Subject: robot arms for sorting depots – needs for the tender

We buy jointly for several national postal operators, by open tender. Staff in their depots lift cartons from a conveyor onto pallets all day, and back injuries are our largest cause of absence. We want a six-axis collaborative robot arm with a carton gripper, to work beside these people without a fence. We expect to call off 4,000 a year.

The arm must carry 12.5 kg, gripper included, at 1,300 mm reach, and lift at 1 m/s there. It takes cartons from above, swings them through 180° and sets them down turned by up to 90°. It must return to a taught point within 0.5 mm. The smallest carton is 450 × 250 mm. The gripper may not overhang it, because cartons stand side by side.

If power fails at rest, the arm may sink 30 mm at the most, and the carton must stay held. ISO 10218-1 and ISO/TS 15066 apply. The halls are dusty and get splashed, so IP54.

Two people fit the arm by hand, so arm and gripper stay under 40 kg. Our stands have four M8 threads on a 170 mm circle, and two 8 mm pins on the same circle, opposite each other and midway between threads. Other tools must fit too, so the tool face is ISO 9409-1-50-4-M6. Our control boxes give 48 V DC, 350 W steadily and 615 W for seconds, with a serial bus. Air is at 6 bar.

Depot mechanics must be able to exchange a single joint on site with hand tools. Bids are scored on price and repair cost together: a middle-priced arm, not the cheapest.

The intended maker is a light-alloy foundry and machine shop. It has no furnace for heat-treating castings, so those go outside, and it can neither cut gear teeth nor wind motors.

## Design

## What a carton at full reach asks

The worst case is the arm stretched level with the gripper facing down. The links give 612.7 + 571.55 + 119.85 = 1,304 mm from shoulder axis to tool axis.

- Shoulder: 123 N × 1.304 m = 160 Nm. The arm beyond it, about 22 kg taken at 0.7 m, adds 150 Nm. Total 310 Nm.
- Elbow: 123 N × 0.69 m = 85 Nm, plus about 45 Nm of its own links. Total 130 Nm.
- Wrist 1: 123 N × 0.12 m = 15 Nm, about 20 Nm with its links. A carton 50 mm off centre adds 6 Nm here, and as much at shoulder and elbow.
- Base: no weight to hold, but about 35 kg m² to swing.

The link masses are estimates until the first arm is weighed.

## Choices that shape the arm

| Question | Chosen | Rejected, and why |
|---|---|---|
| Where the drives sit | One complete drive on each axis | Elbow drive at the shoulder, with a belt: gear and motor weigh 2 kg, so this saves 2 × 9.81 × 0.61 = 12 Nm of 310 and adds a belt to maintain |
| Gear | Strain wave, 101:1 | Planetary with 3 arcmin of play: 1.1 mm at the tool from one joint, against 0.5 mm allowed |
| Brake | Sprung pin that catches a slipping star | Coil-released friction brake: its coil must lift the whole 550 N spring. The pin needs a 4 N solenoid |
| Wires across a joint | Through a hollow shaft, with a slack loop | Slip rings: they wear, and a 180° swing doesn't need them |
| Grip | Four suction cups | Side jaws: they need room between cartons that stand side by side |

The upper tube runs 176 mm beside the base axis and the forearm 39 mm. With radii of 54 and 42.5 mm, 40 mm stays free between them, so the tubes fold past each other.

## Three drive sizes for six axes

| Axis | Needs, Nm | Motor × 101 × 0.75, Nm | Rated, Nm | Gear's repeated peak, Nm | Brake slips, Nm |
|---|---|---|---|---|---|
| Base | swing only | 341 | 330 | 433 | 780 |
| Shoulder | 310 | 341 | 330 | 433 | 780 |
| Elbow | 130 | 159 | 150 | 204 | 340 |
| Wrist 1 | 20 | 53 | 50 | 70 | 115 |
| Wrists 2, 3 | 6 at wrist 2, load 50 mm off centre; wrist 3 swing only | 53 | 50 | 70 | 115 |

At the base, 330 Nm gives 9 rad/s². Gears and frameless motors are bought, because the maker can't cut teeth or wind motors. The crossed roller bearings are bought too.

Heat sets the motor size. A shut, uncooled motor bears about 16 kPa of shear in its air gap for long. At 4.5 Nm the large one stands at 15.4 kPa (4.5 / (2π × 0.035² × 0.038)), and the elbow at 15.8. The wrist motors reach 27.5 kPa at 0.7 Nm, so they give rated torque only briefly. At 16 kPa they still hold 31 Nm, above wrist 1's 26 with the carton off centre.

## Holding the load when power fails

A spring lifts a pin between the six arms of a steel star on each motor shaft. The star is clamped between two dry linings, so it slips before the gear's teeth would jump: 0.35 × 550 N × 2 faces × 20 mm × 101 = 780 Nm, 2.5 times the shoulder's load.

If an arm of the star lies over the pin when power fails, the star makes up to a sixth of a turn before the next arm is caught. Through 101:1 at full reach, that is 14 mm at the tool from the shoulder, 7 mm from the elbow and 1 mm from wrist 1. Stars with four arms would let it sink 33 mm, 3 mm more than asked.

## Couplings a mechanic can open

Base, shoulder and elbow couplings have 15° flanges, drawn together by two clamp halves and two screws. Axial screws lose, because only 12 to 13 mm lie between the two barrels there, too little to put them in and turn them. Four dowels set the angle and carry torque: on the large size 4 × 6 × 6.4 mm × 200 MPa × 49 mm = 1,500 Nm, against a brake that slips at 860 Nm at most.

The wrists use eight radial M3 screws, each carrying 115 / 0.038 / 8 = 380 N. One stands 10° off its pitch, so the joint closes one way only.

The upper tube is Ø108 × 4 mm for stiffness. The gear's peak of 433 Nm stresses its skimmed ends to only 14 MPa, but a Ø85 × 3 tube would bend 2.7 times as much. Its turned ends are bonded in over 40 mm, where 860 Nm of bending shears the glue at 2.7 MPa.

## Materials and processes at 4,000 arms a year

| Pieces | Material | Process, and what it asks |
|---|---|---|
| Joint housings, elbow bend | A356 | Gravity die cast with a sand core, heat treated outside, machined: draft in the housings' bores, 1.2 mm of stock on seats |
| Tubes | 6061-T6 | Sawn, bores skimmed at both ends |
| Foot, tube ends, tool flange | 6061-T6 | Turned, then milled or drilled, anodised |
| Clamp halves | 7075-T6 | Turned as a ring, then split |
| Output flanges, input shafts | 42CrMo4 | Turned; shaft seats ground |
| Brake stars, pressure plates | Spring steel | Blanked: flat outlines |
| Lids | ASA | Injection moulded: 2.2 mm walls, 2° draft |
| Wear rings; flat rings | Acetal; NBR | Moulded |
| Sensor body | 7075-T6 | Turned, four beams milled free |
| Gripper frame | 6061-T6 | Plate, milled |
| Boards | FR4 | Placed by machine |

A large housing milled from solid would start as an 11 kg billet, 8,000 times a year. Pressure die casting traps gas that blisters in heat treatment, and its steel cores can't form the hollow between barrel and side port.

## Wires inside, air outside

Power and bus run from board to board through the shafts and tubes, held on both sides of each joint. The 8 mm air hose stays outside under four straps: in the wrist's 10.8 mm bush it would leave 2.8 mm, too little for the wires' plugs.

## A gripper that leaves payload for the carton

A full plate of 364 × 224 × 28 mm would weigh 6.2 kg, so the frame is a skeleton of 6 mm ribs. Gripper, hose and straps come to about 2.3 kg, which leaves 10 kg for the carton. At 0.5 bar of vacuum one cup pulls π × 38² × 0.05 = 227 N, so two placed diagonally can hold its 10 × 9.81 = 98 N. A non-return valve keeps the vacuum. Outer edges are rounded to 5 mm for the people nearby.

A force sensor behind the tool face and the motor currents both report contact.

## Assembly and service

Each joint is built as a unit: gear from the output side, brake and board from the lid side. The arm then grows from the foot outward, with wires threaded and tied at each coupling. Lids close the joints, and then come calibration, gripper and hose.

To exchange a joint, the mechanic opens the lid, cuts the wires' ties, unplugs the links and opens the couplings. The arm is then calibrated again.

## Check against the brief

| Target | Verdict |
|---|---|
| 12.5 kg at 1,300 mm | Reach met, 1,304 mm. The shoulder needs 316 of its 330 Nm with the carton 50 mm off centre. That margin of 4% rests on estimated masses, so torque is to be tested, as are motor heat and gear life. The life of the cast necks isn't shown: their stress with the thickened walls must be worked out before the fatigue test |
| Lift at 1 m/s | Speed met: the shoulder needs 44°/s of its 120. Power is 310 × 0.77 / 0.75 = 318 W plus motor losses, to be tested against 615 W |
| Return within 0.5 mm | To be tested |
| Sinks 30 mm at most | 14 + 7 + 1 = 22 mm at full reach with all three stars at their worst. Slip comes on top: up to 14 mm if the gears took up none of the fall, and only 8 mm are left. Not met: the stars must get eight arms, and the sink is then to be measured |
| Carton stays held | Non-return valve fitted; holding time on rough board to be tested |
| No overhang, 450 × 250 mm | Met by the gripper, 364 × 224 mm; the hose loop stands outside it, so its room above taller cartons alongside must be worked out |
| Swing 180°, turn 90° | Base, wrist 3 and their wires turn 360° each way. The hose must be drawn in at the stand: to be tested |
| Under 40 kg | Met, 35.8 kg by estimate |
| Stand and tool face | Met: holes for four M8 and two 8 mm pins on 2 × 85 = 170 mm; four M6 on 2 × 25 = 50 mm round a 31.5 mm recess |
| 48 V, 350 and 615 W | Built for 48 V. The axes must share the power; whether a full day's stacking stays within 350 W is to be tested |
| IP54; ISO 10218-1, ISO/TS 15066 | To be tested. The speeds allowed beside people must first be worked out from the force limits of ISO/TS 15066, and may lie below 1 m/s |
| Joint exchange on site | Couplings and lids met with hand tools: hex keys of 2, 3 and 4 mm. Calibration follows; how mechanics do it on site isn't settled and must be before release |
| Middle price | Not costed; price and repair cost are both needed before the bid |

These weak spots remain, and one of them, the brake stars, must change:

- The brake stars let the arm sink up to 22 mm at full reach. Slip while the falling arm is stopped may use up more than the other 8 mm, since the shoulder's star holds only 2.5 times its load. If the gears' friction and give took up nothing, it would be 14 × 310 / (780 - 310) + 7 × 130 / (340 - 130) = 14 mm, or 36 mm in all. So the stars need eight narrower arms: 36 × 6 / 8 = 27 mm. The sink is then to be measured. The pin has less time to rise between eight arms than between six, so catching at full speed is to be tested.
- The elbow motor has almost no thermal reserve at rated torque.
- The cast necks behind the clamps would stand at an estimated 60 MPa at rated torque with plain end walls, close to what they may carry for life. A neck that breaks drops the arm on someone, so the cast walls behind the necks are thickened: to 4.5 + 4 = 8.5 mm on the large housings, 4 + 3 = 7 mm on the elbow housing and 12 mm on the elbow bend. The stress that remains is to be worked out before release, and the necks need a fatigue test. The large housings have only 3.8 mm left for sand there, and weight added at the elbow eats into the shoulder's 4%.
- Base, shoulder and elbow can't have full torque and full speed together on this supply.
- The hose loop at the wrist can catch or run out when two wrists turn far at once. Torn off at 6 bar it would lash at people, so the controller bars those wrist angles. They are found on the first arm, with no air in the hose, and set before any arm runs beside people.

The model that follows doesn't have the eight-armed stars yet, and they hold up its release.

design.py (build123d, millimetres) builds the pieces and their assembly, and ends with product, the parts list, where each made piece names the folder of its shop programs. Its other words: bodies: what moves as one, the first standing still; joins: how the copies of a body hold; joints: a tree, each at 0 in the pose drawn; stops: copies that meet at the end of a range; couples: gears, screws, belts and cables; followers: pushed along until they touch; springs: their two ends; order: each copy with the way it comes from, and how far; show: about six seconds of the product at work; stands: false if it is held, hung or bolted down; mounted: what a wall, door or bench holds; yearly: how many are made in a year; spec: the ratings, loads, sizes and flows of such a product; drives: what moves each axis; tools: tool points with their payload; harnesses: wires and cables with their ends, holds and runs, cut to length; tolerances: datums, sizes and fits that matter, by piece. Part 1 of 4:

FILE: design.py
"""Six-axis collaborative arm, 1300 mm reach and 12.5 kg payload, with a four-cup carton gripper."""

import math
from collections import defaultdict
from functools import cache

from build123d import *


# ---------------------------------------------------------------- sizes

# Axes
SHOULDER_HEIGHT, UPPER_ARM, FOREARM = 180.7, 612.7, 571.55
UPPER_ARM_ASIDE, FOREARM_ASIDE, WRIST_ASIDE = 176, 39, 174.15
WRIST_STEP, TOOL_REACH = 119.85, 116.55
POSE = {"base": -15.5, "shoulder": 11.5, "elbow": 69, "wrist 1": -78, "wrist 2": 12, "wrist 3": 5}
RATIO = 101  # 202 teeth turning on 200 held

# Fits, on the radius
PRESS, TIGHT, PILOT, SLIP, GLUE, LEAD_IN = 0.006, 0.024, 0.008, 0.02, 0.03, 0.5
STOCK, CAST_R, DRAFT = 1.2, 1.5, math.tan(math.radians(1.5))
EDGE_BREAK = 0.25  # on cut edges that a hand meets

# ISO metric screws: pitch, clearance hole, ISO 4762 head, key, counterbore
PITCH = {2: 0.4, 3: 0.5, 4: 0.7, 5: 0.8, 6: 1, 8: 1.25}
CLEAR = {2: 2.2, 3: 3.4, 4: 4.5, 5: 5.5, 6: 6.6, 8: 8.5}
HEAD = {2: 3.8, 3: 5.5, 4: 7, 5: 8.5, 6: 10, 8: 13}
KEY = {2: 1.5, 3: 2.5, 4: 3, 5: 4, 6: 5, 8: 6}
COUNTERBORE = {3: 6, 4: 7.5, 5: 9, 6: 11, 8: 14}
BUTTON = {3: (5.7, 1.65, 2), 4: (7.6, 2.2, 2.5)}  # ISO 7380: head, height, key
COUNTERSINK = {3: 7, 4: 9.2}  # for ISO 10642
PIPE_D, PIPE_PITCH = 13.16, 1.337  # ISO 228 G1/4

# Common to all joints
RIM_SLOPE, CROWN_SLOPE, DOME = 19, 6, 16  # the dome's radius, in housing radii
BAND_T, BAND_GRIP, MOUTH_EDGE = 1.2, 0.7, 0.6
FLANK, V_TIP_T, V_DEPTH, V_ROOT_R, V_ROOT_GAP = math.tan(math.radians(15)), 2.6, 3.5, 0.8, 0.7
# A clamped port's end wall thickens by a haunch behind the neck, where the arm bends it most.
HAUNCH_LAP, SAND_T = 3, 3  # how far its slope keeps off neck and bore; the core's thinnest sand
RIB_W = 6.4  # under each post
LID_WALL, LID_BEAD, LID_BEAD_H, LID_DRAFT, LID_SEAT_T, LID_POCKET_W = 2.2, 2.4, 6.5, math.tan(math.radians(2)), 2.5, 7.5
WEAR_WALL = 1.8
# The lid stands on its posts alone, and its skirt squeezes the O-ring sideways, by 22%, against a milled neck. So the posts' scatter of
# 0.66 either way leaves the squeeze as it is: the roof stays off the rim, the lead-in below the ring, and the skirt clear of the cast barrel.
CORD, REBATE_W, REBATE_H, REBATE_R, SEAL_WASHER_T = 2.5, 1.35, 3, 1.5, 0.5
RIM_H, RIM_GAP, SKIRT_PLAY, SKIRT_LEAD = 4, 0.7, 0.6, 1.2  # heights from the skirt's edge
GEAR_CORD, GROOVE_W, GROOVE_DEPTH, FLANGE_RECESS = 1, 1.5, 0.75, 2  # the O-rings round the grease are squeezed by 25% and fill 70%
SOCKET_H, SOCKET_SCREW_Z, SOCKET_SCREWS, SOCKET_THREAD = 3.5, -0.6, 8, 5.2
ODD_SCREW = 10  # one screw of each radial circle stands so many degrees off its pitch: the coupling closes one way only
BEARING_W, BEARING_RING, BEARING_SHIM_T, END_PLAY = 7, 1.9, 1, 0.05  # 68 series, sealed, each against a shoulder; the shim is chosen for this end play
REGISTER_W, REGISTER_H, COLLAR_W = 2, 1.5, 1  # the steps that centre the gear's rings on each other
GEAR_DOWEL_D, GEAR_DOWEL_L, GEAR_DOWEL_ANGLE = 3, 8, 240  # clocks the gear in its housing
# The motors' rated torques ask 15.4 (large) and 15.8 kPa (elbow) of their air gaps, which a shut housing bears for long.
LOW_TURN, ROTOR_RIM, ROTOR_HUB, ROTOR_WEB = 3.5, 6, 2.5, 5  # the winding's head toward the gear; a wide rotor carries its rim on a web
TUBE_SEAT, TUBE_SKIM, TUBE_OVERSIZE, DISC_H = 8, 0.1, 1.002, 4
# Four hard dowels in reamed holes clock a clamped coupling one way only. Without any friction they bear 1500 Nm (large) and 820 Nm (elbow)
# at 200 MPa, against brakes that slip at 860 and 375 Nm at most. With greased flanks and degreased faces, friction alone passes 970 and 460 Nm.
# Joints and tubes are exchanged in service, so each piece holds its holes in a position zone of its own, taken from the probed pilot.
DOWEL_ANGLES, DOWEL_PLAY, DOWEL_ZONE = (45, 112.5, 247.5, 315), 0.025, 0.02  # the slip holes have room for both zones
POST_AF, POST_STUD, LOWER_POST, BOARD_T, BOARD_HOLE, TIE_HOLE = 5.5, 6, 15, 1.6, 3.2, 3
BRAKE_ANGLE, BRAKE_STROKE, BRAKE_HOLE_D, BRAKE_HOLE_L, BRAKE_STEM_L = 120, 3, 5, 23, 15.5
BRAKE_SEAT_D, BRAKE_SEAT_DEPTH, BRAKE_BOSS_R = 11, 2, 5
STAR_Z, STAR_T, STAR_ARMS, STAR_ARM_W = 2, 2, 6, 8
SHIM_T, WAVE_RISE, WAVE_TURNS, BACKING_T = 0.5, 0.5, 4, 1  # the shim is chosen by the slip torque after running in, to within 10%
PRESSURE_PLATE_T, LINING_T = 1, 0.5
KEYWAY_W, KEYWAY_DEPTH, KEYWAY_L, KEY_PLAY = 4, 1.1, 12.5, 0.08  # two keyways, straight for this length from the shaft's end
SPRING_D, SPRING_WIRE, SPRING_FREE, SPRING_COILS = 4.5, 0.35, 15, 9
SOLENOID_SIZE, SOLENOID_NOSE_D, SOLENOID_SCREW_Y = (13, 15, 20), 5, 5.25
SOLDER_PIN_D, SOLDER_HOLE_D, SOLDER_PIN_L = 0.7, 1, 3  # they pass plated holes, and are soldered on the board's far side
SOLENOID_PINS, MOTOR_READER_PINS = [(x, 0) for x in (-4.8, 4.8)], [(0, y) for y in (-3, -1, 1, 3)]
READER_H, READER_SCREW_Y, READER_WAY_D, MOTOR_READER_ANGLE = 4.5, 8, 4, 240
LOCK_ANGLES = (60, 180, 300)


class Size:
    """One joint size. Radii about the joint's axis; z runs from the coupling face of the output toward the lid, x toward the side port."""

    def __init__(s, **sizes):
        s.__dict__.update(sizes)
        s.band_r = s.r - BAND_T
        s.back_z = -s.shoulder - s.wall  # inside of the port's end wall
        s.front_z = s.spigot_z + 6  # underside of the front shaft bearing
        s.tube_z = s.front_z - 1 - TUBE_SEAT
        s.rear_z = s.web_z - 2 - BEARING_SHIM_T - BEARING_W
        s.cam_z = s.flange_z + FLANGE_RECESS + 0.5
        s.floor_z = s.web_z + s.web_t
        s.ledge_r = s.coil_r + 1  # the stator stops against this ledge
        s.deck_z = s.stack_z + s.stack + s.end_turn
        s.board_z = s.deck_z + LOWER_POST
        s.board_top = s.board_z + BOARD_T
        s.hub_r = s.shaft_r - 0.5  # carries rotor and brake
        s.disc_r = s.hub_r - 0.75
        s.shaft_top = s.board_z - 3
        s.wave_h = round(WAVE_TURNS * s.wave_t + WAVE_RISE, 1)
        s.neck_r = s.r - REBATE_W
        s.rim_seal_r = s.race_r + 0.95  # middle of the grooves on both faces of the flexspline's rim, inside its holes
        s.flange_seal_r = s.flex_r + REGISTER_W - GROOVE_W / 2
        s.bearing_seal_r = s.bearing_r + GROOVE_DEPTH / 2
        s.gear_angles = [360 * (k + 0.5) / s.gear_screws for k in range(s.gear_screws)]
        s.output_angles = [360 * (k + 0.5) / s.output_screws for k in range(s.output_screws)]  # clear of the dowel or the radial screws


LARGE = Size(
    name="Large", r=75.5, wall=4.5, out=83.2, port=92.8, shoulder=6, mouth=7, rim=56, crown=92, crown_edge=9,
    posts={30: 45, 90: 40, 150: 35, 210: 35, 270: 40, 330: 45},
    v_r=63, pilot_r=41, spigot_z=-5, clamp_m=5, clamp_y=67.5, clamp_seat=12, clamp_screw_l=20,  # tightened to 7 Nm
    dowel="Coupling dowel", dowel_d=6, dowel_l=14, haunch=4,
    gear=32, gear_r=71, race_r=57, seal_r=55, seal_w=5, seal_h=6, flex_r=40.5, cam_w=14,
    flange_z=14, ring_z=22, spline_z=32, race_z=48, hat_z=50, plate_z=54, web_z=60, web_t=6,
    gear_m=5, gear_screws=12, gear_screw_l=25, bolt_r=64.5, output_m=5, output_screws=16, output_screw_l=35, output_r=49,
    bearing=6807, shaft_r=17.5, bearing_r=23.5, bore_r=13.5, tube_r=12, tube_wall=1.5, clip=(16.15, 1.5),
    stator_r=50, coil_r=46, rotor_r=35, magnets=20, stack_z=65, stack=38, end_turn=6, motor_nm=4.5,
    sleeve_r=54, pin_r=53.5, board_r=69, board_flat=60,
    shaft_socket=(-28, -48), motor_socket=(42, 32), phases="UVWUVW", tie_post=270, tie_h=24,
    washer=(35, 45), waves=3, wave_t=0.6, wave_squeeze=0.85, wave_newtons=550,  # the brake slips at about 780 Nm
    grams=dict(stator=1020, rotor=480, flexspline=230, spline=520, cam=300, outer=1050, inner=560))
ELBOW = Size(
    name="Elbow", r=58, wall=4, out=68, port=68, shoulder=5.5, mouth=6.5, rim=43.5, crown=74, crown_edge=8,
    posts={60: 28, 180: 22, 300: 28},
    v_r=47, pilot_r=31, spigot_z=-5, clamp_m=4, clamp_y=51.5, clamp_seat=9, clamp_screw_l=16,  # tightened to 3.5 Nm
    dowel="Elbow coupling dowel", dowel_d=5, dowel_l=12, haunch=3,
    gear=25, gear_r=53.5, race_r=43, seal_r=41.5, seal_w=3.5, seal_h=5, flex_r=32, cam_w=11,
    flange_z=12, ring_z=19, spline_z=27, race_z=40, hat_z=41.5, plate_z=44.5, web_z=49, web_t=5,
    gear_m=4, gear_screws=12, gear_screw_l=20, bolt_r=48, output_m=4, output_screws=16, output_screw_l=30, output_r=37.5,
    bearing=6805, shaft_r=12.5, bearing_r=18.5, bore_r=10, tube_r=8.5, tube_wall=2, clip=(11.45, 1.2),
    stator_r=40, coil_r=36.5, rotor_r=27, magnets=20, stack_z=54, stack=29, end_turn=5, motor_nm=2.1,
    sleeve_r=43, pin_r=44, board_r=52.5, board_flat=40,
    shaft_socket=(0, -42), motor_socket=(32, 23), phases="UUVVWW", tie_post=300, tie_h=19,
    washer=(25, 35), waves=3, wave_t=0.38, wave_squeeze=0.75, wave_newtons=320,  # the brake slips at about 340 Nm
    grams=dict(stator=530, rotor=265, flexspline=100, spline=220, cam=150, outer=480, inner=240))
WRIST = Size(
    name="Wrist", r=45, wall=3.2, out=58, port=WRIST_STEP - 58, shoulder=5, mouth=5, rim=33, crown=58, crown_edge=6,
    posts={60: 28, 180: 22, 300: 28},
    v_r=None, pilot_r=38, spigot_z=-6,
    gear=17, gear_r=40, race_r=31.5, seal_r=30, seal_w=3, seal_h=4, flex_r=22, cam_w=8,
    flange_z=9, ring_z=15, spline_z=20, race_z=30, hat_z=31.5, plate_z=34, web_z=38, web_t=4,
    gear_m=3, gear_screws=12, gear_screw_l=16, bolt_r=36, output_m=3, output_screws=16, output_screw_l=20, output_r=27,
    bearing=6804, shaft_r=10, bearing_r=16, bore_r=7.5, tube_r=6.5, tube_wall=1, clip=(9, 1.2),
    stator_r=25, coil_r=22, rotor_r=15, magnets=10, stack_z=44, stack=18, end_turn=4, motor_nm=0.7,
    sleeve_r=27.7, pin_r=31, board_r=40.5, board_flat=30,
    shaft_socket=(-5, -32), motor_socket=(24, 19), phases="UVW", tie_post=300, tie_h=19,
    washer=(20, 28), waves=3, wave_t=0.25, wave_squeeze=0.7, wave_newtons=135,  # the brake slips at about 115 Nm
    grams=dict(stator=150, rotor=50, flexspline=50, spline=100, cam=55, outer=220, inner=105))
LONG_PORT = WRIST_ASIDE - FOREARM_ASIDE - WRIST.out  # wrist 2

# Foot: four M8 on 170, a locating hole and a slot of 8
FOOT_R, FOOT_SKIRT, FOOT_H = 95, 13, SHOULDER_HEIGHT - LARGE.out
FOOT_TAPER = (FOOT_R - LARGE.r) / (FOOT_H - LARGE.shoulder - FOOT_SKIRT)
FOOT_BOLT_R, FOOT_POCKET_Z, FOOT_POCKET_R, FOOT_POCKET_SPREAD, FOOT_SEAT_Z = 85, 22, 8.5, 50, 14
FOOT_PIN_D, FOOT_PIN_DEPTH, FOOT_SLOT = 8, 9, 2
FOOT_ROOM_R, FOOT_DECK_Z, FOOT_DECK_T = 69, 68, 9  # the deck lies so high that the room above it needs no undercut
FOOT_BAYS = ((0, 26), (67.5, 4), (112.5, 4), (180, 26), (247.5, 4), (292.5, 4))  # middle, and half the span between its round corners
FOOT_BAY_REACH, FOOT_BAY_KNEE, FOOT_BAY_END, FOOT_BAY_R = 87, 20, 62, 13
CABLE_D, CABLE_Z, GROMMET_D, NOTCH_W, GLAND_D, GLAND_PITCH = 8, 11, 14, 12, 16, 1.5
GLAND_X, GLAND_PLATE_R, GLAND_PLATE_T, GLAND_BOLT_R, GLAND_BOLTS = 28, 19, 4, 15, (0, 120, 240)
FOOT_SPARE_HOLES = [(x, y) for x in (-11, 11) for y in (-21, 21)]  # M3, for a cable clamp
FOOT_WAY_D, FOOT_THREAD = 20, 5  # the base cable's board plug passes this hole
FERRITE_R, FERRITE_L = 10, 28
GROMMET_TAIL_R, GROMMET_TAIL_L, GROMMET_TIE_Z, CABLE_TIE = 5.2, 18, -14, (2.5, 1, 4)  # the tie: width, thickness, head
EARTH_AT, EARTH_THREAD, EARTH_WASHER_T, LUG_T = (-8, 30), 5.8, 0.5, 0.8  # on top of the deck

# Tubes and the elbow bend
UPPER_R, UPPER_WALL, FORE_R, FORE_WALL = 54, 4, 42.5, 3
TUBE_LAP, BORE_SKIM, LIP_WALL, END_WALL, BOND = 10, 0.3, 3, 10, 0.1  # the lap is in tube walls
SHOULDER_FLARE_L, UPPER_END_L, FORE_FLARE_L, FORE_END_L = 45, 22, 36, 18
UPPER_END_WALL = 13  # from the coupling face
BEND_LEG, BEND_BULGE, BEND_WALL = UPPER_ARM_ASIDE - FOREARM_ASIDE - ELBOW.out, 62, 4.5
BEND_SOCKET_R, BEND_SOCKET_DEPTH, BEND_SCREWS, BEND_THREAD = 51, 6.5, 10, 7.5

# Tool flange: ISO 9409-1-50-4-M6
TOOL_FACE_Z = WRIST.out - TOOL_REACH
TOOL_BOSS_R, TOOL_BOSS_H, TOOL_RECESS_R, TOOL_RECESS_H, TOOL_BOLT_R, TOOL_PIN_D = 31.5, 6.5, 15.75, 6.2, 25, 6
TOOL_MOUTH_D = 7.4  # countersink of the threads and the pin hole
TOOL_ROOM_R, TOOL_FLOOR_Z, TOOL_SOCKET_Z, TOOL_SOCKET_FLAT, TOOL_FLAT_W, TOOL_FLAT_R = 41, -39, -18, 44, 20, 3
SENSOR_R, SENSOR_BORE_R, SENSOR_HUB_R, SENSOR_BOLT_R = 40.5, 35, 19, 13
SPOKE_Z, SPOKE_T, SEAL_Z, SEAL_W, SEAL_DEPTH = -31.5, 5, -8.5, 2.6, 1.1
TOOL_THREAD, SENSOR_THREAD, TOOL_BOARD_THREAD = 10, 9, 5
TOOL_LEDGE_R, TOOL_BOARD_Z, TOOL_BOARD_R, TOOL_BOARD_BOLT_R = 28, -24, 34.5, 31.5

# Gripper: nodes of the frame's ribs, x along it
FRAME_T, FRAME_RIB, FRAME_CORNER_R, FRAME_HUB_R, FRAME_BOSS_R, FRAME_BAR_W, FRAME_GRIP = 28, 6, 5.5, 35, 12, 14, 12
LOBE, WAIST, CORNER, ARCH, CUP = (0, 110), (70, 58), (143, 105), (178, 0), (130, 50)
FRAME_RIM, FRAME_TIP_R, FRAME_EDGE_R, WINDOW_EDGE_R = 7, 12, 5, 1  # what can meet a person is rounded
CUP_R, CUP_L = 40, 70
EJECTOR_SIZE, EJECTOR_FOOT, EJECTOR_SCREW_Y, EJECTOR_THREAD, AIR_Z, FITTING_ARM = (24, 18, 20), (24, 58, 3.5), 24, 10, 12, 17
VACUUM_PORT, TEE_TIER, TEE_SWIVEL, NEAR_TUBE_L = (21, 13), 11, 25, 88  # the near cups' tubes lie in a U, which gives way as its ends are pushed in
VALVE_SIZE, VACUUM_SWITCH_H, TOOL_PLUG_Z, TOOL_PLUG_ARM = (24, 8, 13), 8, 18, 22
HOSE_D, STRAP_W, STRAP_T = 8, 13, 2.5


# ---------------------------------------------------------------- shared features

def polar(r, angle):
    return r * math.cos(math.radians(angle)), r * math.sin(math.radians(angle))


def frame(origin, x, z):
    return Location(Plane(origin, x_dir=x, z_dir=z))


def ring_of(r, angles, z=0, down=False):
    """Places on a bolt circle; their z points out of the face."""
    return [Pos(*polar(r, a), z) * Rot(180 * down, 0, 0) for a in angles]


def spokes(r, count, z):
    """Places round a rim, their z pointing outward; the first is the odd one."""
    return [Rot(0, 0, 360 * (k + 0.5) / count - ODD_SCREW * (k == 0)) * frame((r, 0, z), (0, 0, 1), (1, 0, 0)) for k in range(count)]


def outline(*corners):
    """A face through (x, y); a third number chamfers that corner, or rounds it if negative."""
    points = []
    for before, here, after in zip(corners[-1:] + corners[:-1], corners, corners[1:] + corners[:1]):
        p = Vector(here[:2])
        points += [p + (Vector(q[:2]) - p).normalized() * here[2] for q in (before, after)] if here[2:] and here[2] > 0 else [p]
    if sum(a.cross(b).Z for a, b in zip(points, points[1:] + points[:1])) < 0:
        points.reverse()
    face = Face(Wire.make_polygon(points))
    for c in corners:
        if c[2:] and c[2] < 0:
            face = face.fillet_2d(-c[2], [face.vertices().sort_by_distance((*c[:2], 0))[0]])
    return face


def section(*corners):
    """Half the section of a round piece, through (radius, z)."""
    return Plane.XZ * outline(*corners)


def sleeve(r0, r1, z0, z1):
    return section((r0, z0), (r1, z0), (r1, z1), (r0, z1))


def spun(half_section):
    return Solid.revolve(half_section, 360, Axis.Z)


def drill_depth(m, depth):
    return depth + 2 * PITCH[m]


def tapped(m, depth):
    """A blind tapped hole with its tap drill, from z = 0 downward."""
    core, end = (m - PITCH[m]) / 2, drill_depth(m, depth)
    return spun(section((0, 0), (m / 2, 0), (m / 2, -depth), (core, -depth), (core, -end), (0, -end - core * math.tan(math.radians(20)))))


def plain(d, depth, above=0):
    return spun(sleeve(0, d / 2, -depth, above))


def sunk(m, d, seat, depth):
    """A clearance hole with a counterbore of diameter d."""
    return spun(section((0, 0), (d / 2, 0), (d / 2, -seat), (CLEAR[m] / 2, -seat), (CLEAR[m] / 2, -depth), (0, -depth)))


def broken_mouth(d):
    """Breaks the edge of a hole that opens at z = 0."""
    return spun(section((0, 0), (d / 2 + EDGE_BREAK, 0), (d / 2 - EDGE_BREAK, -2 * EDGE_BREAK), (0, -2 * EDGE_BREAK)))


def countersunk(m):
    mouth, r = COUNTERSINK[m] / 2, CLEAR[m] / 2
    return spun(section((0, 0.3), (mouth + 0.3, 0.3), (r, r - mouth), (r, -7), (0, -7)))


def head_sink(m):
    """How far a countersunk head lies under the face."""
    return COUNTERSINK[m] / 2 - 1.12 * m


def arch(widths, spine, crest):
    """A smooth half pipe: half ellipses from one side of the spine over the crest to the other, both given as (x, z) control points."""
    rows = [[(x, -w, z), (2 * a - x, -w, 2 * b - z), (2 * a - x, w, 2 * b - z), (x, w, z)] for w, (x, z), (a, b) in zip(widths, spine, crest)]
    return Face.make_bezier_surface(rows, [[1, 1 / 3, 1 / 3, 1]] * len(rows))


def disc(centre, r, toward):
    c, t, y = Vector(centre), Vector(toward) * r, Vector(0, r, 0)
    return Face(Wire([Edge.make_three_point_arc(c - y, c + t * way, c + y) for way in (1, -1)]))


def v_flange(s, side):
    """The 15 degree flange that a clamp grips, from the coupling face to its neck."""
    return [(s.v_r, 0), (s.v_r, side * V_TIP_T), (s.v_r - V_DEPTH, side * (V_TIP_T + V_DEPTH * FLANK), -V_ROOT_R)]


def male_coupling(s):
    """Spigot and flange of an output or a tube end, from the spigot's end outward."""
    spigot = (s.pilot_r - SLIP, s.spigot_z, LEAD_IN)
    return [spigot, (s.pilot_r - SLIP, 0), *v_flange(s, 1)] if s.v_r else [spigot]


def female_coupling(s):
    """What takes that spigot, from its mouth round to the shoulder of the band."""
    if s.v_r:
        return [(s.pilot_r, 0, 0.8), *v_flange(s, -1), (s.v_r - V_DEPTH, -s.shoulder)]
    return [(s.pilot_r, s.spigot_z), (s.pilot_r, SOCKET_H, LEAD_IN), (s.band_r, SOCKET_H), (s.band_r, -s.shoulder)]


def cast_coupling(s):
    """On a casting the neck is rounded into the shoulder too, against fatigue."""
    *flange, corner = female_coupling(s)
    return [*flange, (*corner, -V_ROOT_R)]


def port_place(s, port):
    return frame((port, 0, s.out), (0, 0, -1), (1, 0, 0))


def rim_plane(s, lift=0):
    return Plane(Pos(0, 0, s.out + s.rim + lift) * Rot(0, -RIM_SLOPE, 0))


def rim_face(s, r, lift=0):
    """Where the sloping rim cuts a cylinder of that radius."""
    return rim_plane(s, lift) * Face(Wire([Edge.make_ellipse(r / math.cos(math.radians(RIM_SLOPE)), r)]))


def rebate_z(s, angle):
    """The floor of the O-ring's rebate, which follows the sloping rim round an upright neck."""
    return s.out + s.rim + RIM_H - REBATE_H + polar(s.neck_r + REBATE_R, angle)[0] * math.tan(math.radians(RIM_SLOPE))


def dowel_places(s, z=0, down=False):
    return ring_of(s.output_r, DOWEL_ANGLES, z, down)


def dowel_fit(s, pressed):
    """Diameter and depth of a coupling dowel's hole."""
    return (s.dowel_d - 2 * PRESS, s.dowel_l / 2) if pressed else (s.dowel_d + 2 * DOWEL_PLAY, s.dowel_l / 2 + 0.5)


# ---------------------------------------------------------------- housings and lids

def tee_skin(s, port):
    """The barrel, flowing through a slight waist into a side port of its own diameter."""
    r, end = s.r, port - s.shoulder
    reach = {1: s.rim + r * math.tan(math.radians(RIM_SLOPE)) - 1, -1: s.out - s.mouth - 0.5}
    spine = {w: [(0, s.out + w * 0.3 * r), (0, s.out + w * 0.08 * r), (0.2 * end, s.out + w * 0.03 * r), (end, s.out)] for w in reach}
    crest = {w: [(r, s.out + w * h), (r, s.out + w * 0.94 * r), (r + 0.3 * (end - r), s.out + w * 0.98 * r), (end, s.out + w * r)] for w, h in reach.items()}
    with BuildPart() as barrel:
        revolve(Rot(0, 0, 180) * sleeve(0, r, s.mouth - STOCK, s.out + s.crown), Axis.Z)
        notch = section(spine[-1][0], *((2 * r, 2 * crest[w][0][1] - spine[w][0][1]) for w in (-1, 1)), spine[1][0])
        extrude(notch, 2 * r, both=True, mode=Mode.SUBTRACT)
    cheeks = [Face(Wire([*(Edge.make_bezier(*((x, y, z) for x, z in spine[w])) for w in reach),
                         Edge.make_line(*((0, y, spine[w][0][1]) for w in reach))])) for y in (-r, r)]
    blends = [arch([r] * 4, spine[w], crest[w]) for w in reach]
    return Solid(Shell([*barrel.faces().filter_by(GeomType.CYLINDER), *barrel.faces().filter_by(Axis.Z), *blends, *cheeks, disc((end, 0, s.out), r, (0, 0, 1))])).fix()


def housing_outside(s, port):
    """The skin with machining stock on rim, mouth and port."""
    stub_r, stub_h = (s.v_r + STOCK + 0.3, STOCK) if s.v_r else (s.r - 0.2, SOCKET_H + STOCK)
    with BuildPart() as part:
        add(tee_skin(s, port))
        split(bisect_by=rim_plane(s, RIM_H + STOCK), keep=Keep.BOTTOM)
        add(port_place(s, port) * spun(section((0, -s.shoulder), (stub_r, -s.shoulder), (stub_r - 0.3, stub_h), (0, stub_h))))
    return part.part


def gear_room(s):
    """The cast bores for gear and stator, drawn out toward the output."""
    z0, z1, z2, z3 = s.mouth - STOCK, s.web_z - STOCK, s.stack_z + s.stack - STOCK, s.deck_z + STOCK
    gear, stator, lip = s.gear_r - STOCK, s.stator_r - STOCK, s.ledge_r - STOCK
    return spun(section((0, z0), (gear, z0), (gear - (z1 - z0) * DRAFT, z1, -1), (stator, z1, -1), (stator - (z2 - z1) * DRAFT, z2),
                        (lip, z2), (lip - (z3 - z2) * DRAFT, z3), (0, z3)))


def room_r(s, z):
    """The cast wall under the lid."""
    return s.r - s.wall - (s.out + s.rim - z) * math.tan(math.radians(1))


def motor_room(s):
    top = s.out + s.crown
    return spun(Rot(0, 0, 150) * section((0, s.floor_z), (room_r(s, s.floor_z), s.floor_z, -CAST_R), (room_r(s, top), top), (0, top)))


def port_bore_r(s):
    return s.pilot_r if s.v_r else s.pilot_r - 2.5


def port_profile(s):
    return cast_coupling(s) if s.v_r else [(port_bore_r(s), s.spigot_z), *female_coupling(s)]


def port_bridge(s, port):
    """Joins the port's end wall to the barrel where they leave no room for sand. It stays clear of the bore, so that the boring tool runs out."""
    width = 2 * round(math.sqrt((s.r - 1) ** 2 - (port + s.back_z - s.haunch - SAND_T) ** 2))
    with BuildPart() as part:
        Box(port, width, s.out + s.r, align=(Align.MIN, Align.CENTER, Align.MIN))
        add(port_place(s, port) * plain(2 * s.pilot_r + 2, port), mode=Mode.SUBTRACT)
    return part.part


def port_room(s, port):
    """The sand-cored hollow of the port. It opens into the barrel above the web only, so the gear's seat stays whole."""
    r, bore, back = 0.97 * s.r - s.wall - 0.5, port_bore_r(s) - STOCK, s.back_z
    mouth = STOCK if s.v_r else SOCKET_H + STOCK
    socket = [] if s.v_r else [(bore, s.spigot_z + STOCK), (s.pilot_r - STOCK, s.spigot_z + STOCK)]
    corner = [(r, back - s.haunch, -3), (s.v_r - V_DEPTH - HAUNCH_LAP, back - s.haunch), (s.pilot_r + HAUNCH_LAP, back)] if s.v_r else [(r, back, -3)]
    with BuildPart() as part:
        add(port_place(s, port) * spun(section((0, -port), (r, -port), *corner, (bore, back), *socket, (s.pilot_r - STOCK, mouth), (0, mouth))))
        revolve(Rot(0, 0, 180) * sleeve(0, s.r - 1, 0, s.floor_z), Axis.Z, mode=Mode.SUBTRACT)
        if s is ELBOW:
            add(port_bridge(s, port), mode=Mode.SUBTRACT)
    return part.part


def motor_mount(s):
    """Stator sleeve, a rib under each post, and the boss that guides the brake pin."""
    top = s.deck_z + STOCK
    high = top - s.floor_z
    with BuildPart() as part:
        root = s.sleeve_r + high * DRAFT
        revolve(section((0, s.floor_z - 1), (root + 3, s.floor_z - 1), (root, s.floor_z + 0.3, -CAST_R), (s.sleeve_r, top), (0, top)), Axis.Z)
        for angle in s.posts:
            free = s is ELBOW and polar(1, angle)[0] > 0  # beside the port a rib would touch the wall with one corner only, so it ends behind its post
            loft([Rot(0, 0, angle) * Pos(0, 0, z) * outline((s.stator_r, -w), *((s.bolt_r + w if free else s.r - 2, y) for y in (-w, w)), (s.stator_r, w))
                  for z, w in ((s.floor_z, RIB_W / 2 + high * DRAFT), (top, RIB_W / 2))])
        with Locations((*polar(s.pin_r, BRAKE_ANGLE), s.floor_z)):
            Cone(BRAKE_BOSS_R + high * DRAFT, BRAKE_BOSS_R, high, align=(Align.CENTER, Align.CENTER, Align.MIN))
        way = Plane.YZ * outline((-5, s.stack_z + s.stack - 3, 1), (5, s.stack_z + s.stack - 3, 1), (6, top + 1), (-6, top + 1))
        extrude(way, s.r, dir=(1, 0, 0), mode=Mode.SUBTRACT)  # the motor leads leave here
        add(motor_room(s), mode=Mode.INTERSECT)
    return part.part


@cache
def housing_casting(s, port):
    with BuildPart() as part:
        add(housing_outside(s, port))
        add(motor_room(s), mode=Mode.SUBTRACT)
        add(port_room(s, port), mode=Mode.SUBTRACT)
        add(motor_mount(s))
        add(gear_room(s), mode=Mode.SUBTRACT)
    return part.part


def housing_bore(s):
    """Seats for gear and stator, from the mouth inward."""
    seat, end = s.stator_r + GLUE, s.stack_z + s.stack
    return [(s.gear_r + SLIP, s.mouth, LEAD_IN), (s.gear_r + SLIP, s.web_z), (seat, s.web_z, LEAD_IN), (seat, end), (s.ledge_r, end), (s.ledge_r, s.deck_z + 2)]


def deck_r(s):
    return math.floor(2 * room_r(s, s.deck_z) - 1) / 2


def rebate(s):
    """The round-bottomed rebate for the lid's O-ring, in two halves."""
    cove = section((s.neck_r, 0, -REBATE_R), (s.r + 1, 0), (s.r + 1, 2 * REBATE_H), (s.neck_r, 2 * REBATE_H)).outer_wire()
    return [Solid.make_loft([Rot(0, 0, a) * Pos(0, 0, rebate_z(s, a)) * cove for a in range(start, start + 181, 10)]) for start in (-90, 90)]


def make_housing(s, port=None):
    port = port or s.port
    with BuildPart() as part:
        add(housing_casting(s, port))
        split(bisect_by=rim_plane(s, RIM_H), keep=Keep.BOTTOM)
        add(rebate(s), mode=Mode.SUBTRACT)
        revolve(section((0, 0), (s.r + 1, 0), (s.r + 1, s.mouth + MOUTH_EDGE + 1), (s.r - MOUTH_EDGE, s.mouth), *housing_bore(s), (0, s.deck_z + 2)), Axis.Z, mode=Mode.SUBTRACT)
        revolve(sleeve(0, deck_r(s), s.deck_z, s.deck_z + 2), Axis.Z, mode=Mode.SUBTRACT)
        with Locations(port_place(s, port)):
            add(spun(section((0, s.back_z), (port_bore_r(s), s.back_z), *port_profile(s), (s.r + 1, -s.shoulder), (s.r + 1, 9), (0, 9))), mode=Mode.SUBTRACT)
            with Locations(*(dowel_places(s) if s.v_r else spokes(s.band_r, SOCKET_SCREWS, SOCKET_SCREW_Z))):
                add(plain(*dowel_fit(s, False)) if s.v_r else countersunk(3), mode=Mode.SUBTRACT)
        with Locations(*ring_of(s.bolt_r, s.gear_angles, s.floor_z + 2)):
            add(sunk(s.gear_m, COUNTERBORE[s.gear_m], 2.5, s.web_t + 2), mode=Mode.SUBTRACT)
        with Locations((s.bolt_r, 0, s.floor_z)):
            add(plain(READER_WAY_D, s.web_t), mode=Mode.SUBTRACT)
        with Locations(*ring_of(s.bolt_r, [GEAR_DOWEL_ANGLE], s.floor_z)):
            add(plain(GEAR_DOWEL_D + 0.2, s.web_t), mode=Mode.SUBTRACT)
        with Locations(*ring_of(s.bolt_r, s.posts, s.deck_z)):
            add(tapped(3, POST_STUD + 1), mode=Mode.SUBTRACT)
        with Locations(*ring_of(s.pin_r, [BRAKE_ANGLE], s.deck_z)):
            add([plain(BRAKE_SEAT_D, BRAKE_SEAT_DEPTH), plain(BRAKE_HOLE_D, BRAKE_SEAT_DEPTH + BRAKE_HOLE_L)], mode=Mode.SUBTRACT)
    return part.part


def lid_crown(s, inset):
    """The lid's drafted wall under its shallow, leaning dome; with an inset, the room inside."""
    low, high, half = s.out + s.rim - s.r * math.tan(math.radians(RIM_SLOPE)) - 5, s.out + s.crown + 15, 1.2 * s.r
    sag = half ** 2 / (2 * DOME * s.r)
    dome = Face.make_bezier_surface([[(i * half, k * half, sag * (2 - 2 * abs(i) - 2 * abs(k))) for k in (-1, 0, 1)] for i in (-1, 0, 1)])
    with BuildPart() as part:
        revolve(section((0, low), (s.r - inset, low), (s.r - inset - (high - low) * LID_DRAFT, high), (0, high)), Axis.Z)
        add(Solid.extrude(Pos(0, 0, s.out + s.crown - inset) * Rot(0, -CROWN_SLOPE, 0) * dome, (0, 0, 50)), mode=Mode.SUBTRACT)
        fillet(part.faces().sort_by(Axis.Z)[-1].edges(), s.crown_edge - inset)
    return part.part


def lid_pocket(s, angle, grow):
    """A screw's pocket, open to the edge; grown, the boss that holds it."""
    floor = s.board_top + s.posts[angle] + LID_SEAT_T * (not grow)
    rings = []
    for z, w in ((floor, LID_POCKET_W / 2 + grow), (floor + 14, LID_POCKET_W / 2 + grow + 1)):
        nose = Edge.make_three_point_arc((s.bolt_r, w, z), (s.bolt_r - w, 0, z), (s.bolt_r, -w, z))
        rings.append(Wire([nose, *Wire.make_polygon([(s.bolt_r, -w, z), (s.r + 1, -w, z), (s.r + 1, w, z), (s.bolt_r, w, z)], close=False).edges()]))
    return Rot(0, 0, angle) * Solid.make_loft(rings, ruled=True)


def lid_outside(s):
    with BuildPart() as bead:
        loft([rim_face(s, s.r + LID_BEAD - z * LID_DRAFT / 2, z) for z in (0, LID_BEAD_H)], ruled=True)
        fillet(bead.faces().filter_by(GeomType.PLANE).sort_by(Axis.Z)[-1].edges(), 2)
    with BuildPart() as part:
        add(lid_crown(s, 0))
        split(bisect_by=rim_plane(s, 1), keep=Keep.TOP)
        add([lid_pocket(s, angle, 0) for angle in s.posts], mode=Mode.SUBTRACT)
        add(bead.part)
    return part.part


def lid_room(s):
    with BuildPart() as part:
        add(lid_crown(s, LID_WALL))
        split(bisect_by=rim_plane(s, 0.5), keep=Keep.TOP)
        add([lid_pocket(s, angle, 1.6) for angle in s.posts], mode=Mode.SUBTRACT)
        if s is ELBOW:  # its bosses hang deepest, and blend into roof and wall
            fillet(part.edges(Select.NEW).filter_by(GeomType.CIRCLE, reverse=True), LID_WALL / 2)
        loft([rim_face(s, s.r + SKIRT_PLAY + grow, z) for grow, z in ((SKIRT_LEAD / 2, 0), (0.015, SKIRT_LEAD), (-0.025, RIM_H + RIM_GAP))], ruled=True)  # skirt, with its lead-in and draft
    return part.part


def lid_holes(s):
    return [Pos(*polar(s.bolt_r, angle), s.board_top + post) * plain(CLEAR[3], 0, LID_SEAT_T) for angle, post in s.posts.items()]


def make_lid(s):
    with BuildPart() as part:
        add(lid_outside(s))
        add(lid_room(s), mode=Mode.SUBTRACT)
        add(lid_holes(s), mode=Mode.SUBTRACT)
    return part.part


def make_lid_seal(s):
    path = rim_face(s, (s.neck_r + s.r + SKIRT_PLAY) / 2, RIM_H + (RIM_GAP - REBATE_H) / 2).outer_wire()
    with BuildPart() as part:
        with BuildSketch(Plane(path @ 0, z_dir=path % 0)):
            Circle(CORD / 2)
        sweep(path=path)
    return part.part


# ---------------------------------------------------------------- couplings

def clamp_section(s):
    bore, root, half = s.v_r - V_DEPTH + V_ROOT_GAP, s.v_r + 0.5, s.shoulder - 0.5
    flank = [(bore, V_TIP_T + (s.v_r - bore) * FLANK), (root, V_TIP_T + (s.v_r - root) * FLANK)]
    return section((bore, -half), (s.band_r, -half), (s.band_r, half, 0.3), (bore, half), *flank, *((r, -z) for r, z in flank[::-1]))


CLAMP_GAP = 2.5  # between the halves, so that the screws draw them onto the flanks


def clamp_thread(s):
    return s.clamp_screw_l - s.clamp_seat + 1


def clamp_pocket_w(s):
    return 2 * s.shoulder - 3


def make_clamp_half(s):
    with BuildPart() as part:
        revolve(clamp_section(s), Axis.Z)
        split(bisect_by=Plane.YZ.offset(CLAMP_GAP / 2), keep=Keep.TOP)
        with Locations(frame((s.r, s.clamp_y, 0), (0, 1, 0), (1, 0, 0))):
            add(plain(CLEAR[s.clamp_m], s.r), mode=Mode.SUBTRACT)
        with BuildSketch(Plane.YZ.offset(s.clamp_seat)), Locations((s.clamp_y + 5, 0)):
            SlotCenterToCenter(10, clamp_pocket_w(s))
        extrude(amount=s.r, mode=Mode.SUBTRACT)
        with Locations(frame((CLAMP_GAP / 2, -s.clamp_y, 0), (0, 1, 0), (-1, 0, 0))):
            add(tapped(s.clamp_m, clamp_thread(s)), mode=Mode.SUBTRACT)
    return part.part


def make_turned(half_section):
    """A piece that is round and nothing else."""
    with BuildPart() as part:
        revolve(half_section, Axis.Z)
    return part.part


def make_flat_ring(s):
    return make_turned(sleeve(s.band_r - BAND_GRIP, s.r, -s.shoulder, s.mouth - 0.2))


def make_wear_ring(s):
    """Floats between the housing's mouth and the coupling."""
    bore, seat = s.gear_r - WEAR_WALL, s.gear_r - 0.3
    return make_turned(section((bore, s.mouth - 1), (s.band_r - 0.05, s.mouth - 1), (s.band_r - 0.05, s.mouth), (seat, s.mouth), (seat, s.mouth + 2, 0.3), (bore, s.mouth + 2)))


# ---------------------------------------------------------------- gear train (all of it

def output_screw_z(s):
    return s.output_m + 0.5 if s.v_r else 5


def seat_groove(s, z):
    """For the O-ring round a shaft bearing that stands on z, from the top down."""
    seat, floor, top, bottom = s.bearing_r + PILOT, s.bearing_r + GROOVE_DEPTH, z + (BEARING_W + GROOVE_W) / 2, z + (BEARING_W - GROOVE_W) / 2
    return [(seat, top), (floor, top), (floor, bottom), (seat, bottom)]


def make_gear_o_ring(r):
    with BuildPart() as part:
        Torus(r, GEAR_CORD / 2)
    return part.part


def output_flange_section(s):
    """The front bearing slides into its seat; the wire tube is pressed into the boss below it."""
    seat, tube, way_r, boss = s.bearing_r + PILOT, s.tube_r - TUBE_SKIM, s.tube_r - s.tube_wall, s.tube_r + 3
    waist = [(s.v_r - V_DEPTH, s.mouth), (s.seal_r, s.mouth)] if s.v_r else [(s.pilot_r - SLIP, SOCKET_H), (s.seal_r + 1, SOCKET_H)]
    register, top = s.flex_r + REGISTER_W - PILOT, s.flange_z + FLANGE_RECESS - 0.2  # centres it in the toothed ring
    lip, ledge = s.flange_seal_r - GROOVE_W / 2, s.flange_z + FLANGE_RECESS - GROOVE_DEPTH  # the O-ring lies here, inside the screws
    return section((way_r, s.tube_z - 1.2, -1), (boss, s.tube_z - 1.2, -1), (boss, s.spigot_z), *male_coupling(s), *waist, (waist[-1][0], s.flange_z), (register, s.flange_z), (register, ledge, 0.2),
                   (lip, ledge), (lip, top), (s.flex_r - 1, top), (s.flex_r - 1, s.front_z + BEARING_W - 1), (seat, s.front_z + BEARING_W - 1, LEAD_IN), *seat_groove(s, s.front_z), (seat, s.front_z),
                   (s.bearing_r - 2, s.front_z), (s.bearing_r - 2, s.front_z - 1), (tube, s.front_z - 1, 0.3), (tube, s.tube_z), (way_r, s.tube_z))


def make_output_flange(s):
    face = 0 if s.v_r else s.spigot_z
    with BuildPart() as part:
        revolve(output_flange_section(s), Axis.Z)
        with Locations(*ring_of(s.output_r, s.output_angles, face, down=True)):
            add(sunk(s.output_m, COUNTERBORE[s.output_m], output_screw_z(s) - face, s.flange_z - face), mode=Mode.SUBTRACT)
        with Locations(*(dowel_places(s, down=True) if s.v_r else spokes(s.pilot_r, SOCKET_SCREWS, SOCKET_SCREW_Z))):
            add(plain(*dowel_fit(s, True)) if s.v_r else tapped(3, SOCKET_THREAD), mode=Mode.SUBTRACT)
    return part.part


def clip_heights(s):
    """Undersides of the two circlips of the brake stack."""
    star, lined = s.deck_z + STAR_Z, PRESSURE_PLATE_T + LINING_T
    return star - lined - s.wave_h - BACKING_T - SHIM_T - s.clip[1], star + STAR_T + lined


def shaft_section(s, stock=0):
    """Stock is what the lathe leaves on the four ground seats."""
    seat, cam, hub, top = s.shaft_r + PRESS + stock, s.shaft_r + 1.5, s.hub_r - GLUE, s.shaft_top
    collar, cam_seat, disc_seat = s.cam_z + s.cam_w, cam + TIGHT + stock, s.disc_r + PRESS + stock
    low, high = clip_heights(s)
    grooves = [p for z0, z1 in ((low, low + s.clip[1] + 0.1), (high - 0.1, high + s.clip[1])) for p in ((hub, z0), (s.clip[0], z0), (s.clip[0], z1), (hub, z1))]  # DIN 471
    return section((s.bore_r, s.front_z), (seat, s.front_z, LEAD_IN + stock), (seat, s.front_z + BEARING_W), (cam_seat, s.front_z + BEARING_W, 0.3 + stock), (cam_seat, collar),
                   (cam + 1.5, collar), (cam + 1.5, collar + 2), (cam, collar + 2), (cam, s.rear_z), (seat, s.rear_z), (seat, s.web_z - 1), (s.shaft_r - 0.1, s.web_z),
                   (s.shaft_r - 0.1, s.stack_z), (hub, s.stack_z), *grooves, (hub, top - DISC_H), (disc_seat, top - DISC_H), (disc_seat, top, 0.3 + stock), (s.bore_r, top))


def make_input_shaft(s):
    with BuildPart() as part:
        revolve(shaft_section(s), Axis.Z)
        for side in (1, -1):  # keyways for the brake's pressure plates
            with BuildSketch(Plane((side * (s.hub_r - KEYWAY_DEPTH), 0, s.shaft_top), x_dir=(0, 0, 1), z_dir=(side, 0, 0))):
                SlotCenterToCenter(2 * KEYWAY_L, KEYWAY_W)
            extrude(amount=2 * KEYWAY_DEPTH, mode=Mode.SUBTRACT)
    return part.part


def end_plate_section(s):
    """Its spigot sits in the collar of the roller bearing's outer ring; the rim stays clear of the housing."""
    seat, boss, floor = s.bearing_r + PILOT, s.bearing_r + 3.5, s.rear_z + BEARING_W + BEARING_SHIM_T + END_PLAY
    spigot, rim = s.gear_r - COLLAR_W - PILOT, s.gear_r - 0.1
    return section((s.bearing_r - 2, s.web_z), (s.bearing_r - 2, floor), (seat, floor), *seat_groove(s, s.rear_z), (seat, s.rear_z, LEAD_IN), (boss, s.rear_z, LEAD_IN),
                   (boss, s.plate_z), (spigot, s.plate_z, 0.3), (spigot, s.plate_z + REGISTER_H), (rim, s.plate_z + REGISTER_H), (rim, s.web_z, 0.8))


def gear_holes(s, z, depth):
    """Through holes for the gear screws and the output reader's lead."""
    return [*(p * plain(CLEAR[s.gear_m], depth) for p in ring_of(s.bolt_r, s.gear_angles, z)), Pos(s.bolt_r, 0, z) * plain(READER_WAY_D, depth)]


def rim_groove(s, z):
    return sleeve(s.rim_seal_r - GROOVE_W / 2, s.rim_seal_r + GROOVE_W / 2, z, z + GROOVE_DEPTH)


def make_end_plate(s):
    with BuildPart() as part:
        revolve(end_plate_section(s), Axis.Z)
        revolve(rim_groove(s, s.plate_z), Axis.Z, mode=Mode.SUBTRACT)
        add(gear_holes(s, s.web_z, 8), mode=Mode.SUBTRACT)
        with Locations(*ring_of(s.bolt_r, LOCK_ANGLES, s.web_z)):
            add(countersunk(3), mode=Mode.SUBTRACT)
        with Locations(*ring_of(s.bolt_r, [GEAR_DOWEL_ANGLE], s.web_z)):
            Hole(GEAR_DOWEL_D / 2 - PRESS)
    return part.part


def wire_tube_section(s):
    bore, seat, step_z = s.tube_r - s.tube_wall, round((s.tube_r - TUBE_SKIM) * TUBE_OVERSIZE, 3), s.tube_z + TUBE_SEAT + 0.5
    return section((bore, s.tube_z), (seat, s.tube_z, LEAD_IN), (seat, step_z), (s.tube_r, step_z + 0.5), (s.tube_r, s.board_top), (bore, s.board_top))


def make_wire_tube(s):
    return make_turned(wire_tube_section(s))


def make_tube_bush(s):
    """Pushed over the tube's end, so that the link's plug passes it."""
    bore, grip, r, z = s.tube_r - s.tube_wall - 0.1, s.tube_r - TIGHT, s.tube_r + 0.9, s.board_top
    return make_turned(section((bore, z), (grip, z), (grip, z - 3.5, 0.3), (r, z - 3.5), (r, z + 1.6, -0.5), (bore, z + 1.6, -1.4)))


def make_wave_generator(s):
    """The oval cam in its thin ball bearing; drawn round."""
    z0, z1, r = s.cam_z, s.cam_z + s.cam_w, s.flex_r - 0.7
    race = [(0.78 * r, z0), (0.78 * r, z0 + 1), (0.93 * r, z0 + 1), (0.93 * r, z0)]
    return make_turned(section((s.shaft_r + 1.5, z0), *race, (r, z0), (r, z1, LEAD_IN), *((a, z0 + z1 - z) for a, z in race[::-1]), (s.shaft_r + 1.5, z1, LEAD_IN)))


def make_flexspline(s):
    """Hat type: thin sleeve, diaphragm and clamped rim."""
    rim, edge, skin = s.race_r - 0.8, s.gear_r - COLLAR_W - PILOT, s.plate_z - 1
    with BuildPart() as part:
        revolve(section((s.flex_r - 0.6, s.cam_z), (s.flex_r, s.cam_z), (s.flex_r, skin - 0.6, -1), (rim, skin - 0.6), (rim, s.hat_z), (edge, s.hat_z, 0.3),
                        (edge, s.plate_z), (rim, s.plate_z), (rim, skin), (s.flex_r - 0.6, skin, -1.6)), Axis.Z)
        revolve(rim_groove(s, s.hat_z), Axis.Z, mode=Mode.SUBTRACT)
        add(gear_holes(s, s.plate_z, 5), mode=Mode.SUBTRACT)
        with Locations(*ring_of(s.bolt_r, LOCK_ANGLES, s.plate_z)):
            add(plain(CLEAR[3], 5), mode=Mode.SUBTRACT)
    return part.part

def make_toothed_ring(s):
    """A recess takes the output flange, and a spigot centres the ring in the roller bearing."""
    bore, register, top = s.flex_r + 0.1, s.flex_r + REGISTER_W, s.spline_z + REGISTER_H - 0.2
    with BuildPart() as part:
        revolve(section((bore, s.flange_z + FLANGE_RECESS), (register, s.flange_z + FLANGE_RECESS), (register, s.flange_z, 0.3), (s.seal_r, s.flange_z, 0.3),
                        (s.seal_r, s.spline_z, LEAD_IN), (register - PILOT, s.spline_z), (register - PILOT, top, 0.3), (bore, top)), Axis.Z)
        with Locations(*ring_of(s.output_r, s.output_angles, s.spline_z)):
            Hole(CLEAR[s.output_m] / 2)
    return part.part


def roller_row(s, r):
    z, half = (s.spline_z + s.race_z) / 2, (s.gear_r - s.race_r) / 5
    return [(r, z - half), (r + half, z), (r, z + half)]


def inner_ring_thread(s):
    return s.race_z - s.spline_z - 3


def make_bearing_inner(s):
    """Inner ring of the crossed roller bearing, with its row of rollers. Its threads are blind, so that no oil runs down the screws."""
    bore, register, r = s.flex_r + 1, s.flex_r + REGISTER_W, s.race_r - 0.05
    with BuildPart() as part:
        revolve(section((bore, s.spline_z + REGISTER_H), (register, s.spline_z + REGISTER_H), (register, s.spline_z), (r, s.spline_z), *roller_row(s, r), (r, s.race_z), (bore, s.race_z)), Axis.Z)
        with Locations(*ring_of(s.output_r, s.output_angles, s.spline_z, down=True)):
            add(plain(s.output_m, inner_ring_thread(s)), mode=Mode.SUBTRACT)
    return part.part


def reader_screws(s):
    return [(math.sqrt(s.bolt_r ** 2 - y ** 2), y) for y in (-READER_SCREW_Y, READER_SCREW_Y)]


def outer_ring_threads(s):
    """Size, x, y, and the z of mouth and end."""
    return [*((s.gear_m, *polar(s.bolt_r, a), s.hat_z, s.hat_z - 2 * s.gear_m - 2) for a in s.gear_angles),
            *((3, *polar(s.bolt_r, a), s.hat_z, s.hat_z - 11) for a in LOCK_ANGLES),
            *((2, x, y, s.ring_z, s.ring_z + 5) for x, y in reader_screws(s))]


def make_bearing_outer(s):
    """Its collar centres the flexspline's rim and the end plate, and it alone centres the gear in the housing."""
    seal, collar, top = s.seal_r + s.seal_w, s.gear_r - COLLAR_W, s.plate_z + REGISTER_H - 0.2
    with BuildPart() as part:
        revolve(section((seal, s.ring_z, 0.3), (s.gear_r, s.ring_z, 0.3), (s.gear_r, top, 0.3), (collar, top), (collar, s.hat_z), (s.race_r, s.hat_z), *roller_row(s, s.race_r)[::-1],
                        (s.race_r, s.ring_z + s.seal_h), (seal, s.ring_z + s.seal_h)), Axis.Z)
        add([Pos(x, y) * spun(sleeve(0, m / 2, z0, z1)) for m, x, y, z0, z1 in outer_ring_threads(s)], mode=Mode.SUBTRACT)
        with Locations((s.bolt_r, 0, s.hat_z)):
            Hole(READER_WAY_D / 2)
    return part.part


def make_gear_seal(s):
    r0, r1, z0, z1 = s.seal_r, s.seal_r + s.seal_w, s.ring_z, s.ring_z + s.seal_h
    return make_turned(section((r0 + 0.5, z0), (r1, z0), (r1, z1), (r1 - 0.8, z1), (r1 - 0.8, z0 + 1), (r0 + 1.3, z0 + 1), (r0 + 0.8, z1 - 0.5), (r0, z1 - 1)))


def make_output_track(s):
    return make_turned(sleeve(s.seal_r + GLUE, s.seal_r + 1.5, s.ring_z - READER_H, s.ring_z - 0.8))


def make_output_reader(s):
    with BuildPart() as part:
        with BuildSketch(Plane.XY.offset(s.ring_z - READER_H)):
            Circle(s.gear_r - 0.8)
            Circle(s.seal_r + 2, mode=Mode.SUBTRACT)
            Rectangle(s.gear_r, 2 * READER_SCREW_Y + 6, align=(Align.MIN, Align.CENTER), mode=Mode.INTERSECT)
            with Locations(*reader_screws(s)):
                Circle(CLEAR[2] / 2, mode=Mode.SUBTRACT)
        extrude(amount=READER_H)
    return part.part


def ball_row(r):
    return [(r, BEARING_W / 2 - 1.2), (r - 0.6, BEARING_W / 2), (r, BEARING_W / 2 + 1.2)]


def make_shaft_bearing_inner(s):
    r0, r1 = s.shaft_r, s.shaft_r + BEARING_RING
    return make_turned(section((r0, 0, 0.3), (r1, 0), *ball_row(r1), (r1, BEARING_W), (r0, BEARING_W, 0.3)))


def make_shaft_bearing_outer(s):
    """Outer ring with its balls and seals."""
    r0, r1 = s.shaft_r + BEARING_RING + 0.05, s.bearing_r
    return make_turned(section((r0, 0), (r1, 0, 0.3), (r1, BEARING_W, 0.3), (r0, BEARING_W), *ball_row(r0)[::-1]))



def make_stator(s):
    z0, z1, bore, coil = s.stack_z, s.stack_z + s.stack, s.rotor_r + 0.5, s.coil_r
    return make_turned(section((bore, z0), (bore + 1, z0), (bore + 1, z0 - LOW_TURN, -1.5), (coil, z0 - LOW_TURN, -1.5), (coil, z0), (s.stator_r, z0),
                               (s.stator_r, z1, LEAD_IN), (coil, z1), (coil, z1 + s.end_turn - 0.5, -0.5), (bore + 1, z1 + s.end_turn - 0.5, -1.5), (bore + 1, z1), (bore, z1)))


def make_rotor(s):
    z0, z1, hub, rim, deep = s.stack_z, s.stack_z + s.stack, s.hub_r + ROTOR_HUB, s.rotor_r - ROTOR_RIM, (s.stack - ROTOR_WEB) / 2
    with BuildPart() as part:
        revolve(section((s.hub_r, z0, 0.25), (s.rotor_r, z0), (s.rotor_r, z1), (s.hub_r, z1)), Axis.Z)
        if rim > hub:
            revolve([sleeve(hub, rim, z0, z0 + deep), sleeve(hub, rim, z1 - deep, z1)], Axis.Z, mode=Mode.SUBTRACT)
        with Locations((0, 0, (z0 + z1) / 2)), PolarLocations(s.rotor_r, s.magnets):
            Box(4, 1, s.stack, mode=Mode.SUBTRACT)  # gaps between the magnets
    return part.part


def star_outline(s):
    """Six arms; the pin's collar falls midway between two of them."""
    with BuildSketch() as sketch:
        with PolarLocations(s.pin_r / 2, STAR_ARMS, 180 / STAR_ARMS):
            Rectangle(s.pin_r, STAR_ARM_W)
        Circle(s.hub_r + 7)
        Circle(s.pin_r - 2.7, mode=Mode.INTERSECT)
        fillet(sketch.vertices().group_by(lambda v: round(math.hypot(v.X, v.Y), 1))[0], 4)
        fillet(sketch.vertices().group_by(lambda v: round(math.hypot(v.X, v.Y)))[-1], 1)
    return sketch.face()


def make_brake_star(s):
    with BuildPart() as part:
        extrude(star_outline(s), STAR_T)
        Hole(s.hub_r + 0.1)
    return part.part


def make_brake_washer(s, t):
    return make_turned(sleeve(s.washer[0] / 2, s.washer[1] / 2, 0, t))


def keyed_bore(s):
    """A pressure plate's bore, with a lug for each keyway."""
    with BuildSketch() as sketch:
        Circle(s.hub_r + 0.05)
        with PolarLocations(s.hub_r - KEYWAY_DEPTH + KEY_PLAY, 2):
            Rectangle(2 * KEYWAY_DEPTH, KEYWAY_W - 2 * KEY_PLAY, align=(Align.MIN, Align.CENTER), mode=Mode.SUBTRACT)
        fillet(sketch.vertices(), 0.15)
    return sketch.face()


def make_pressure_plate(s):
    """One on each side of the star. Their lugs take all of the brake's torque into the shaft, so spring, shim and circlips only carry thrust."""
    with BuildPart() as part:
        Cylinder(s.washer[1] / 2, PRESSURE_PLATE_T, align=(Align.CENTER, Align.CENTER, Align.MIN))
        extrude(keyed_bore(s), PRESSURE_PLATE_T, mode=Mode.SUBTRACT)
    return part.part


def make_wave_washer(s):
    """A flat wire wound in nested, waved turns, drawn 0.1 into both faces of the gap that squeezes it. It presses the dry star between two linings
    (friction 0.35): the star holds well over twice the joint's load, and slips before the gear's teeth would jump. The turns stand at 790 to 850 MPa;
    a shim 0.15 thicker makes up for a friction of 0.3, and 0.1 of wear costs a seventh of the force at most."""
    pitch, steps = s.wave_t + 0.02, 8 * s.waves
    middle = (s.wave_h - s.wave_t - (WAVE_TURNS - 1) * pitch) / 2
    lift = [middle + (middle + 0.1) * math.sin(math.radians(45 * k)) + k // steps * pitch for k in range(WAVE_TURNS * steps)]
    cuts = [Rot(0, 0, 360 * k / steps) * sleeve(s.hub_r + 0.2, s.washer[1] / 2 - 0.3, z, z + s.wave_t) for k, z in enumerate(lift)]
    ends = [turn * steps + k for turn in range(WAVE_TURNS) for k in (0, steps // 2, steps - 1)]
    skin = [face for a, b in zip(ends, ends[1:]) for face in Shell.make_loft([cut.outer_wire() for cut in cuts[a:b + 1]]).faces()]
    with BuildPart() as part:
        add(Solid(Shell([cuts[0], *skin, cuts[-1]])).fix())
    return part.part


def make_bearing_shim(s):
    return make_turned(sleeve(s.bearing_r - 2, s.bearing_r - 0.2, 0, BEARING_SHIM_T))


def make_circlip(s):
    groove, t = s.clip
    with BuildPart() as part:
        with BuildSketch():
            with Locations((-0.4, 0)):
                Circle(s.hub_r + 2.2)
            with Locations((s.hub_r + 1.8, 2.8), (s.hub_r + 1.8, -2.8)):
                Circle(2)
                Circle(0.9, mode=Mode.SUBTRACT)
            Circle(groove, mode=Mode.SUBTRACT)
            Rectangle(2 * s.hub_r, 2, align=(Align.MIN, Align.CENTER), mode=Mode.SUBTRACT)
        extrude(amount=t)
    return part.part


BRAKE_BOARD_Z = BRAKE_SEAT_DEPTH + LOWER_POST  # the brake's z runs from the seat of the pin's collar
BRAKE_PIN_TOP, SOLENOID_Z = BRAKE_BOARD_Z - BRAKE_STROKE, BRAKE_BOARD_Z + BOARD_T
BRAKE_STEM_D, BRAKE_NECK_R, BRAKE_COLLAR_R, BRAKE_COLLAR_T = BRAKE_HOLE_D - 0.1, 2, 4.5, 3
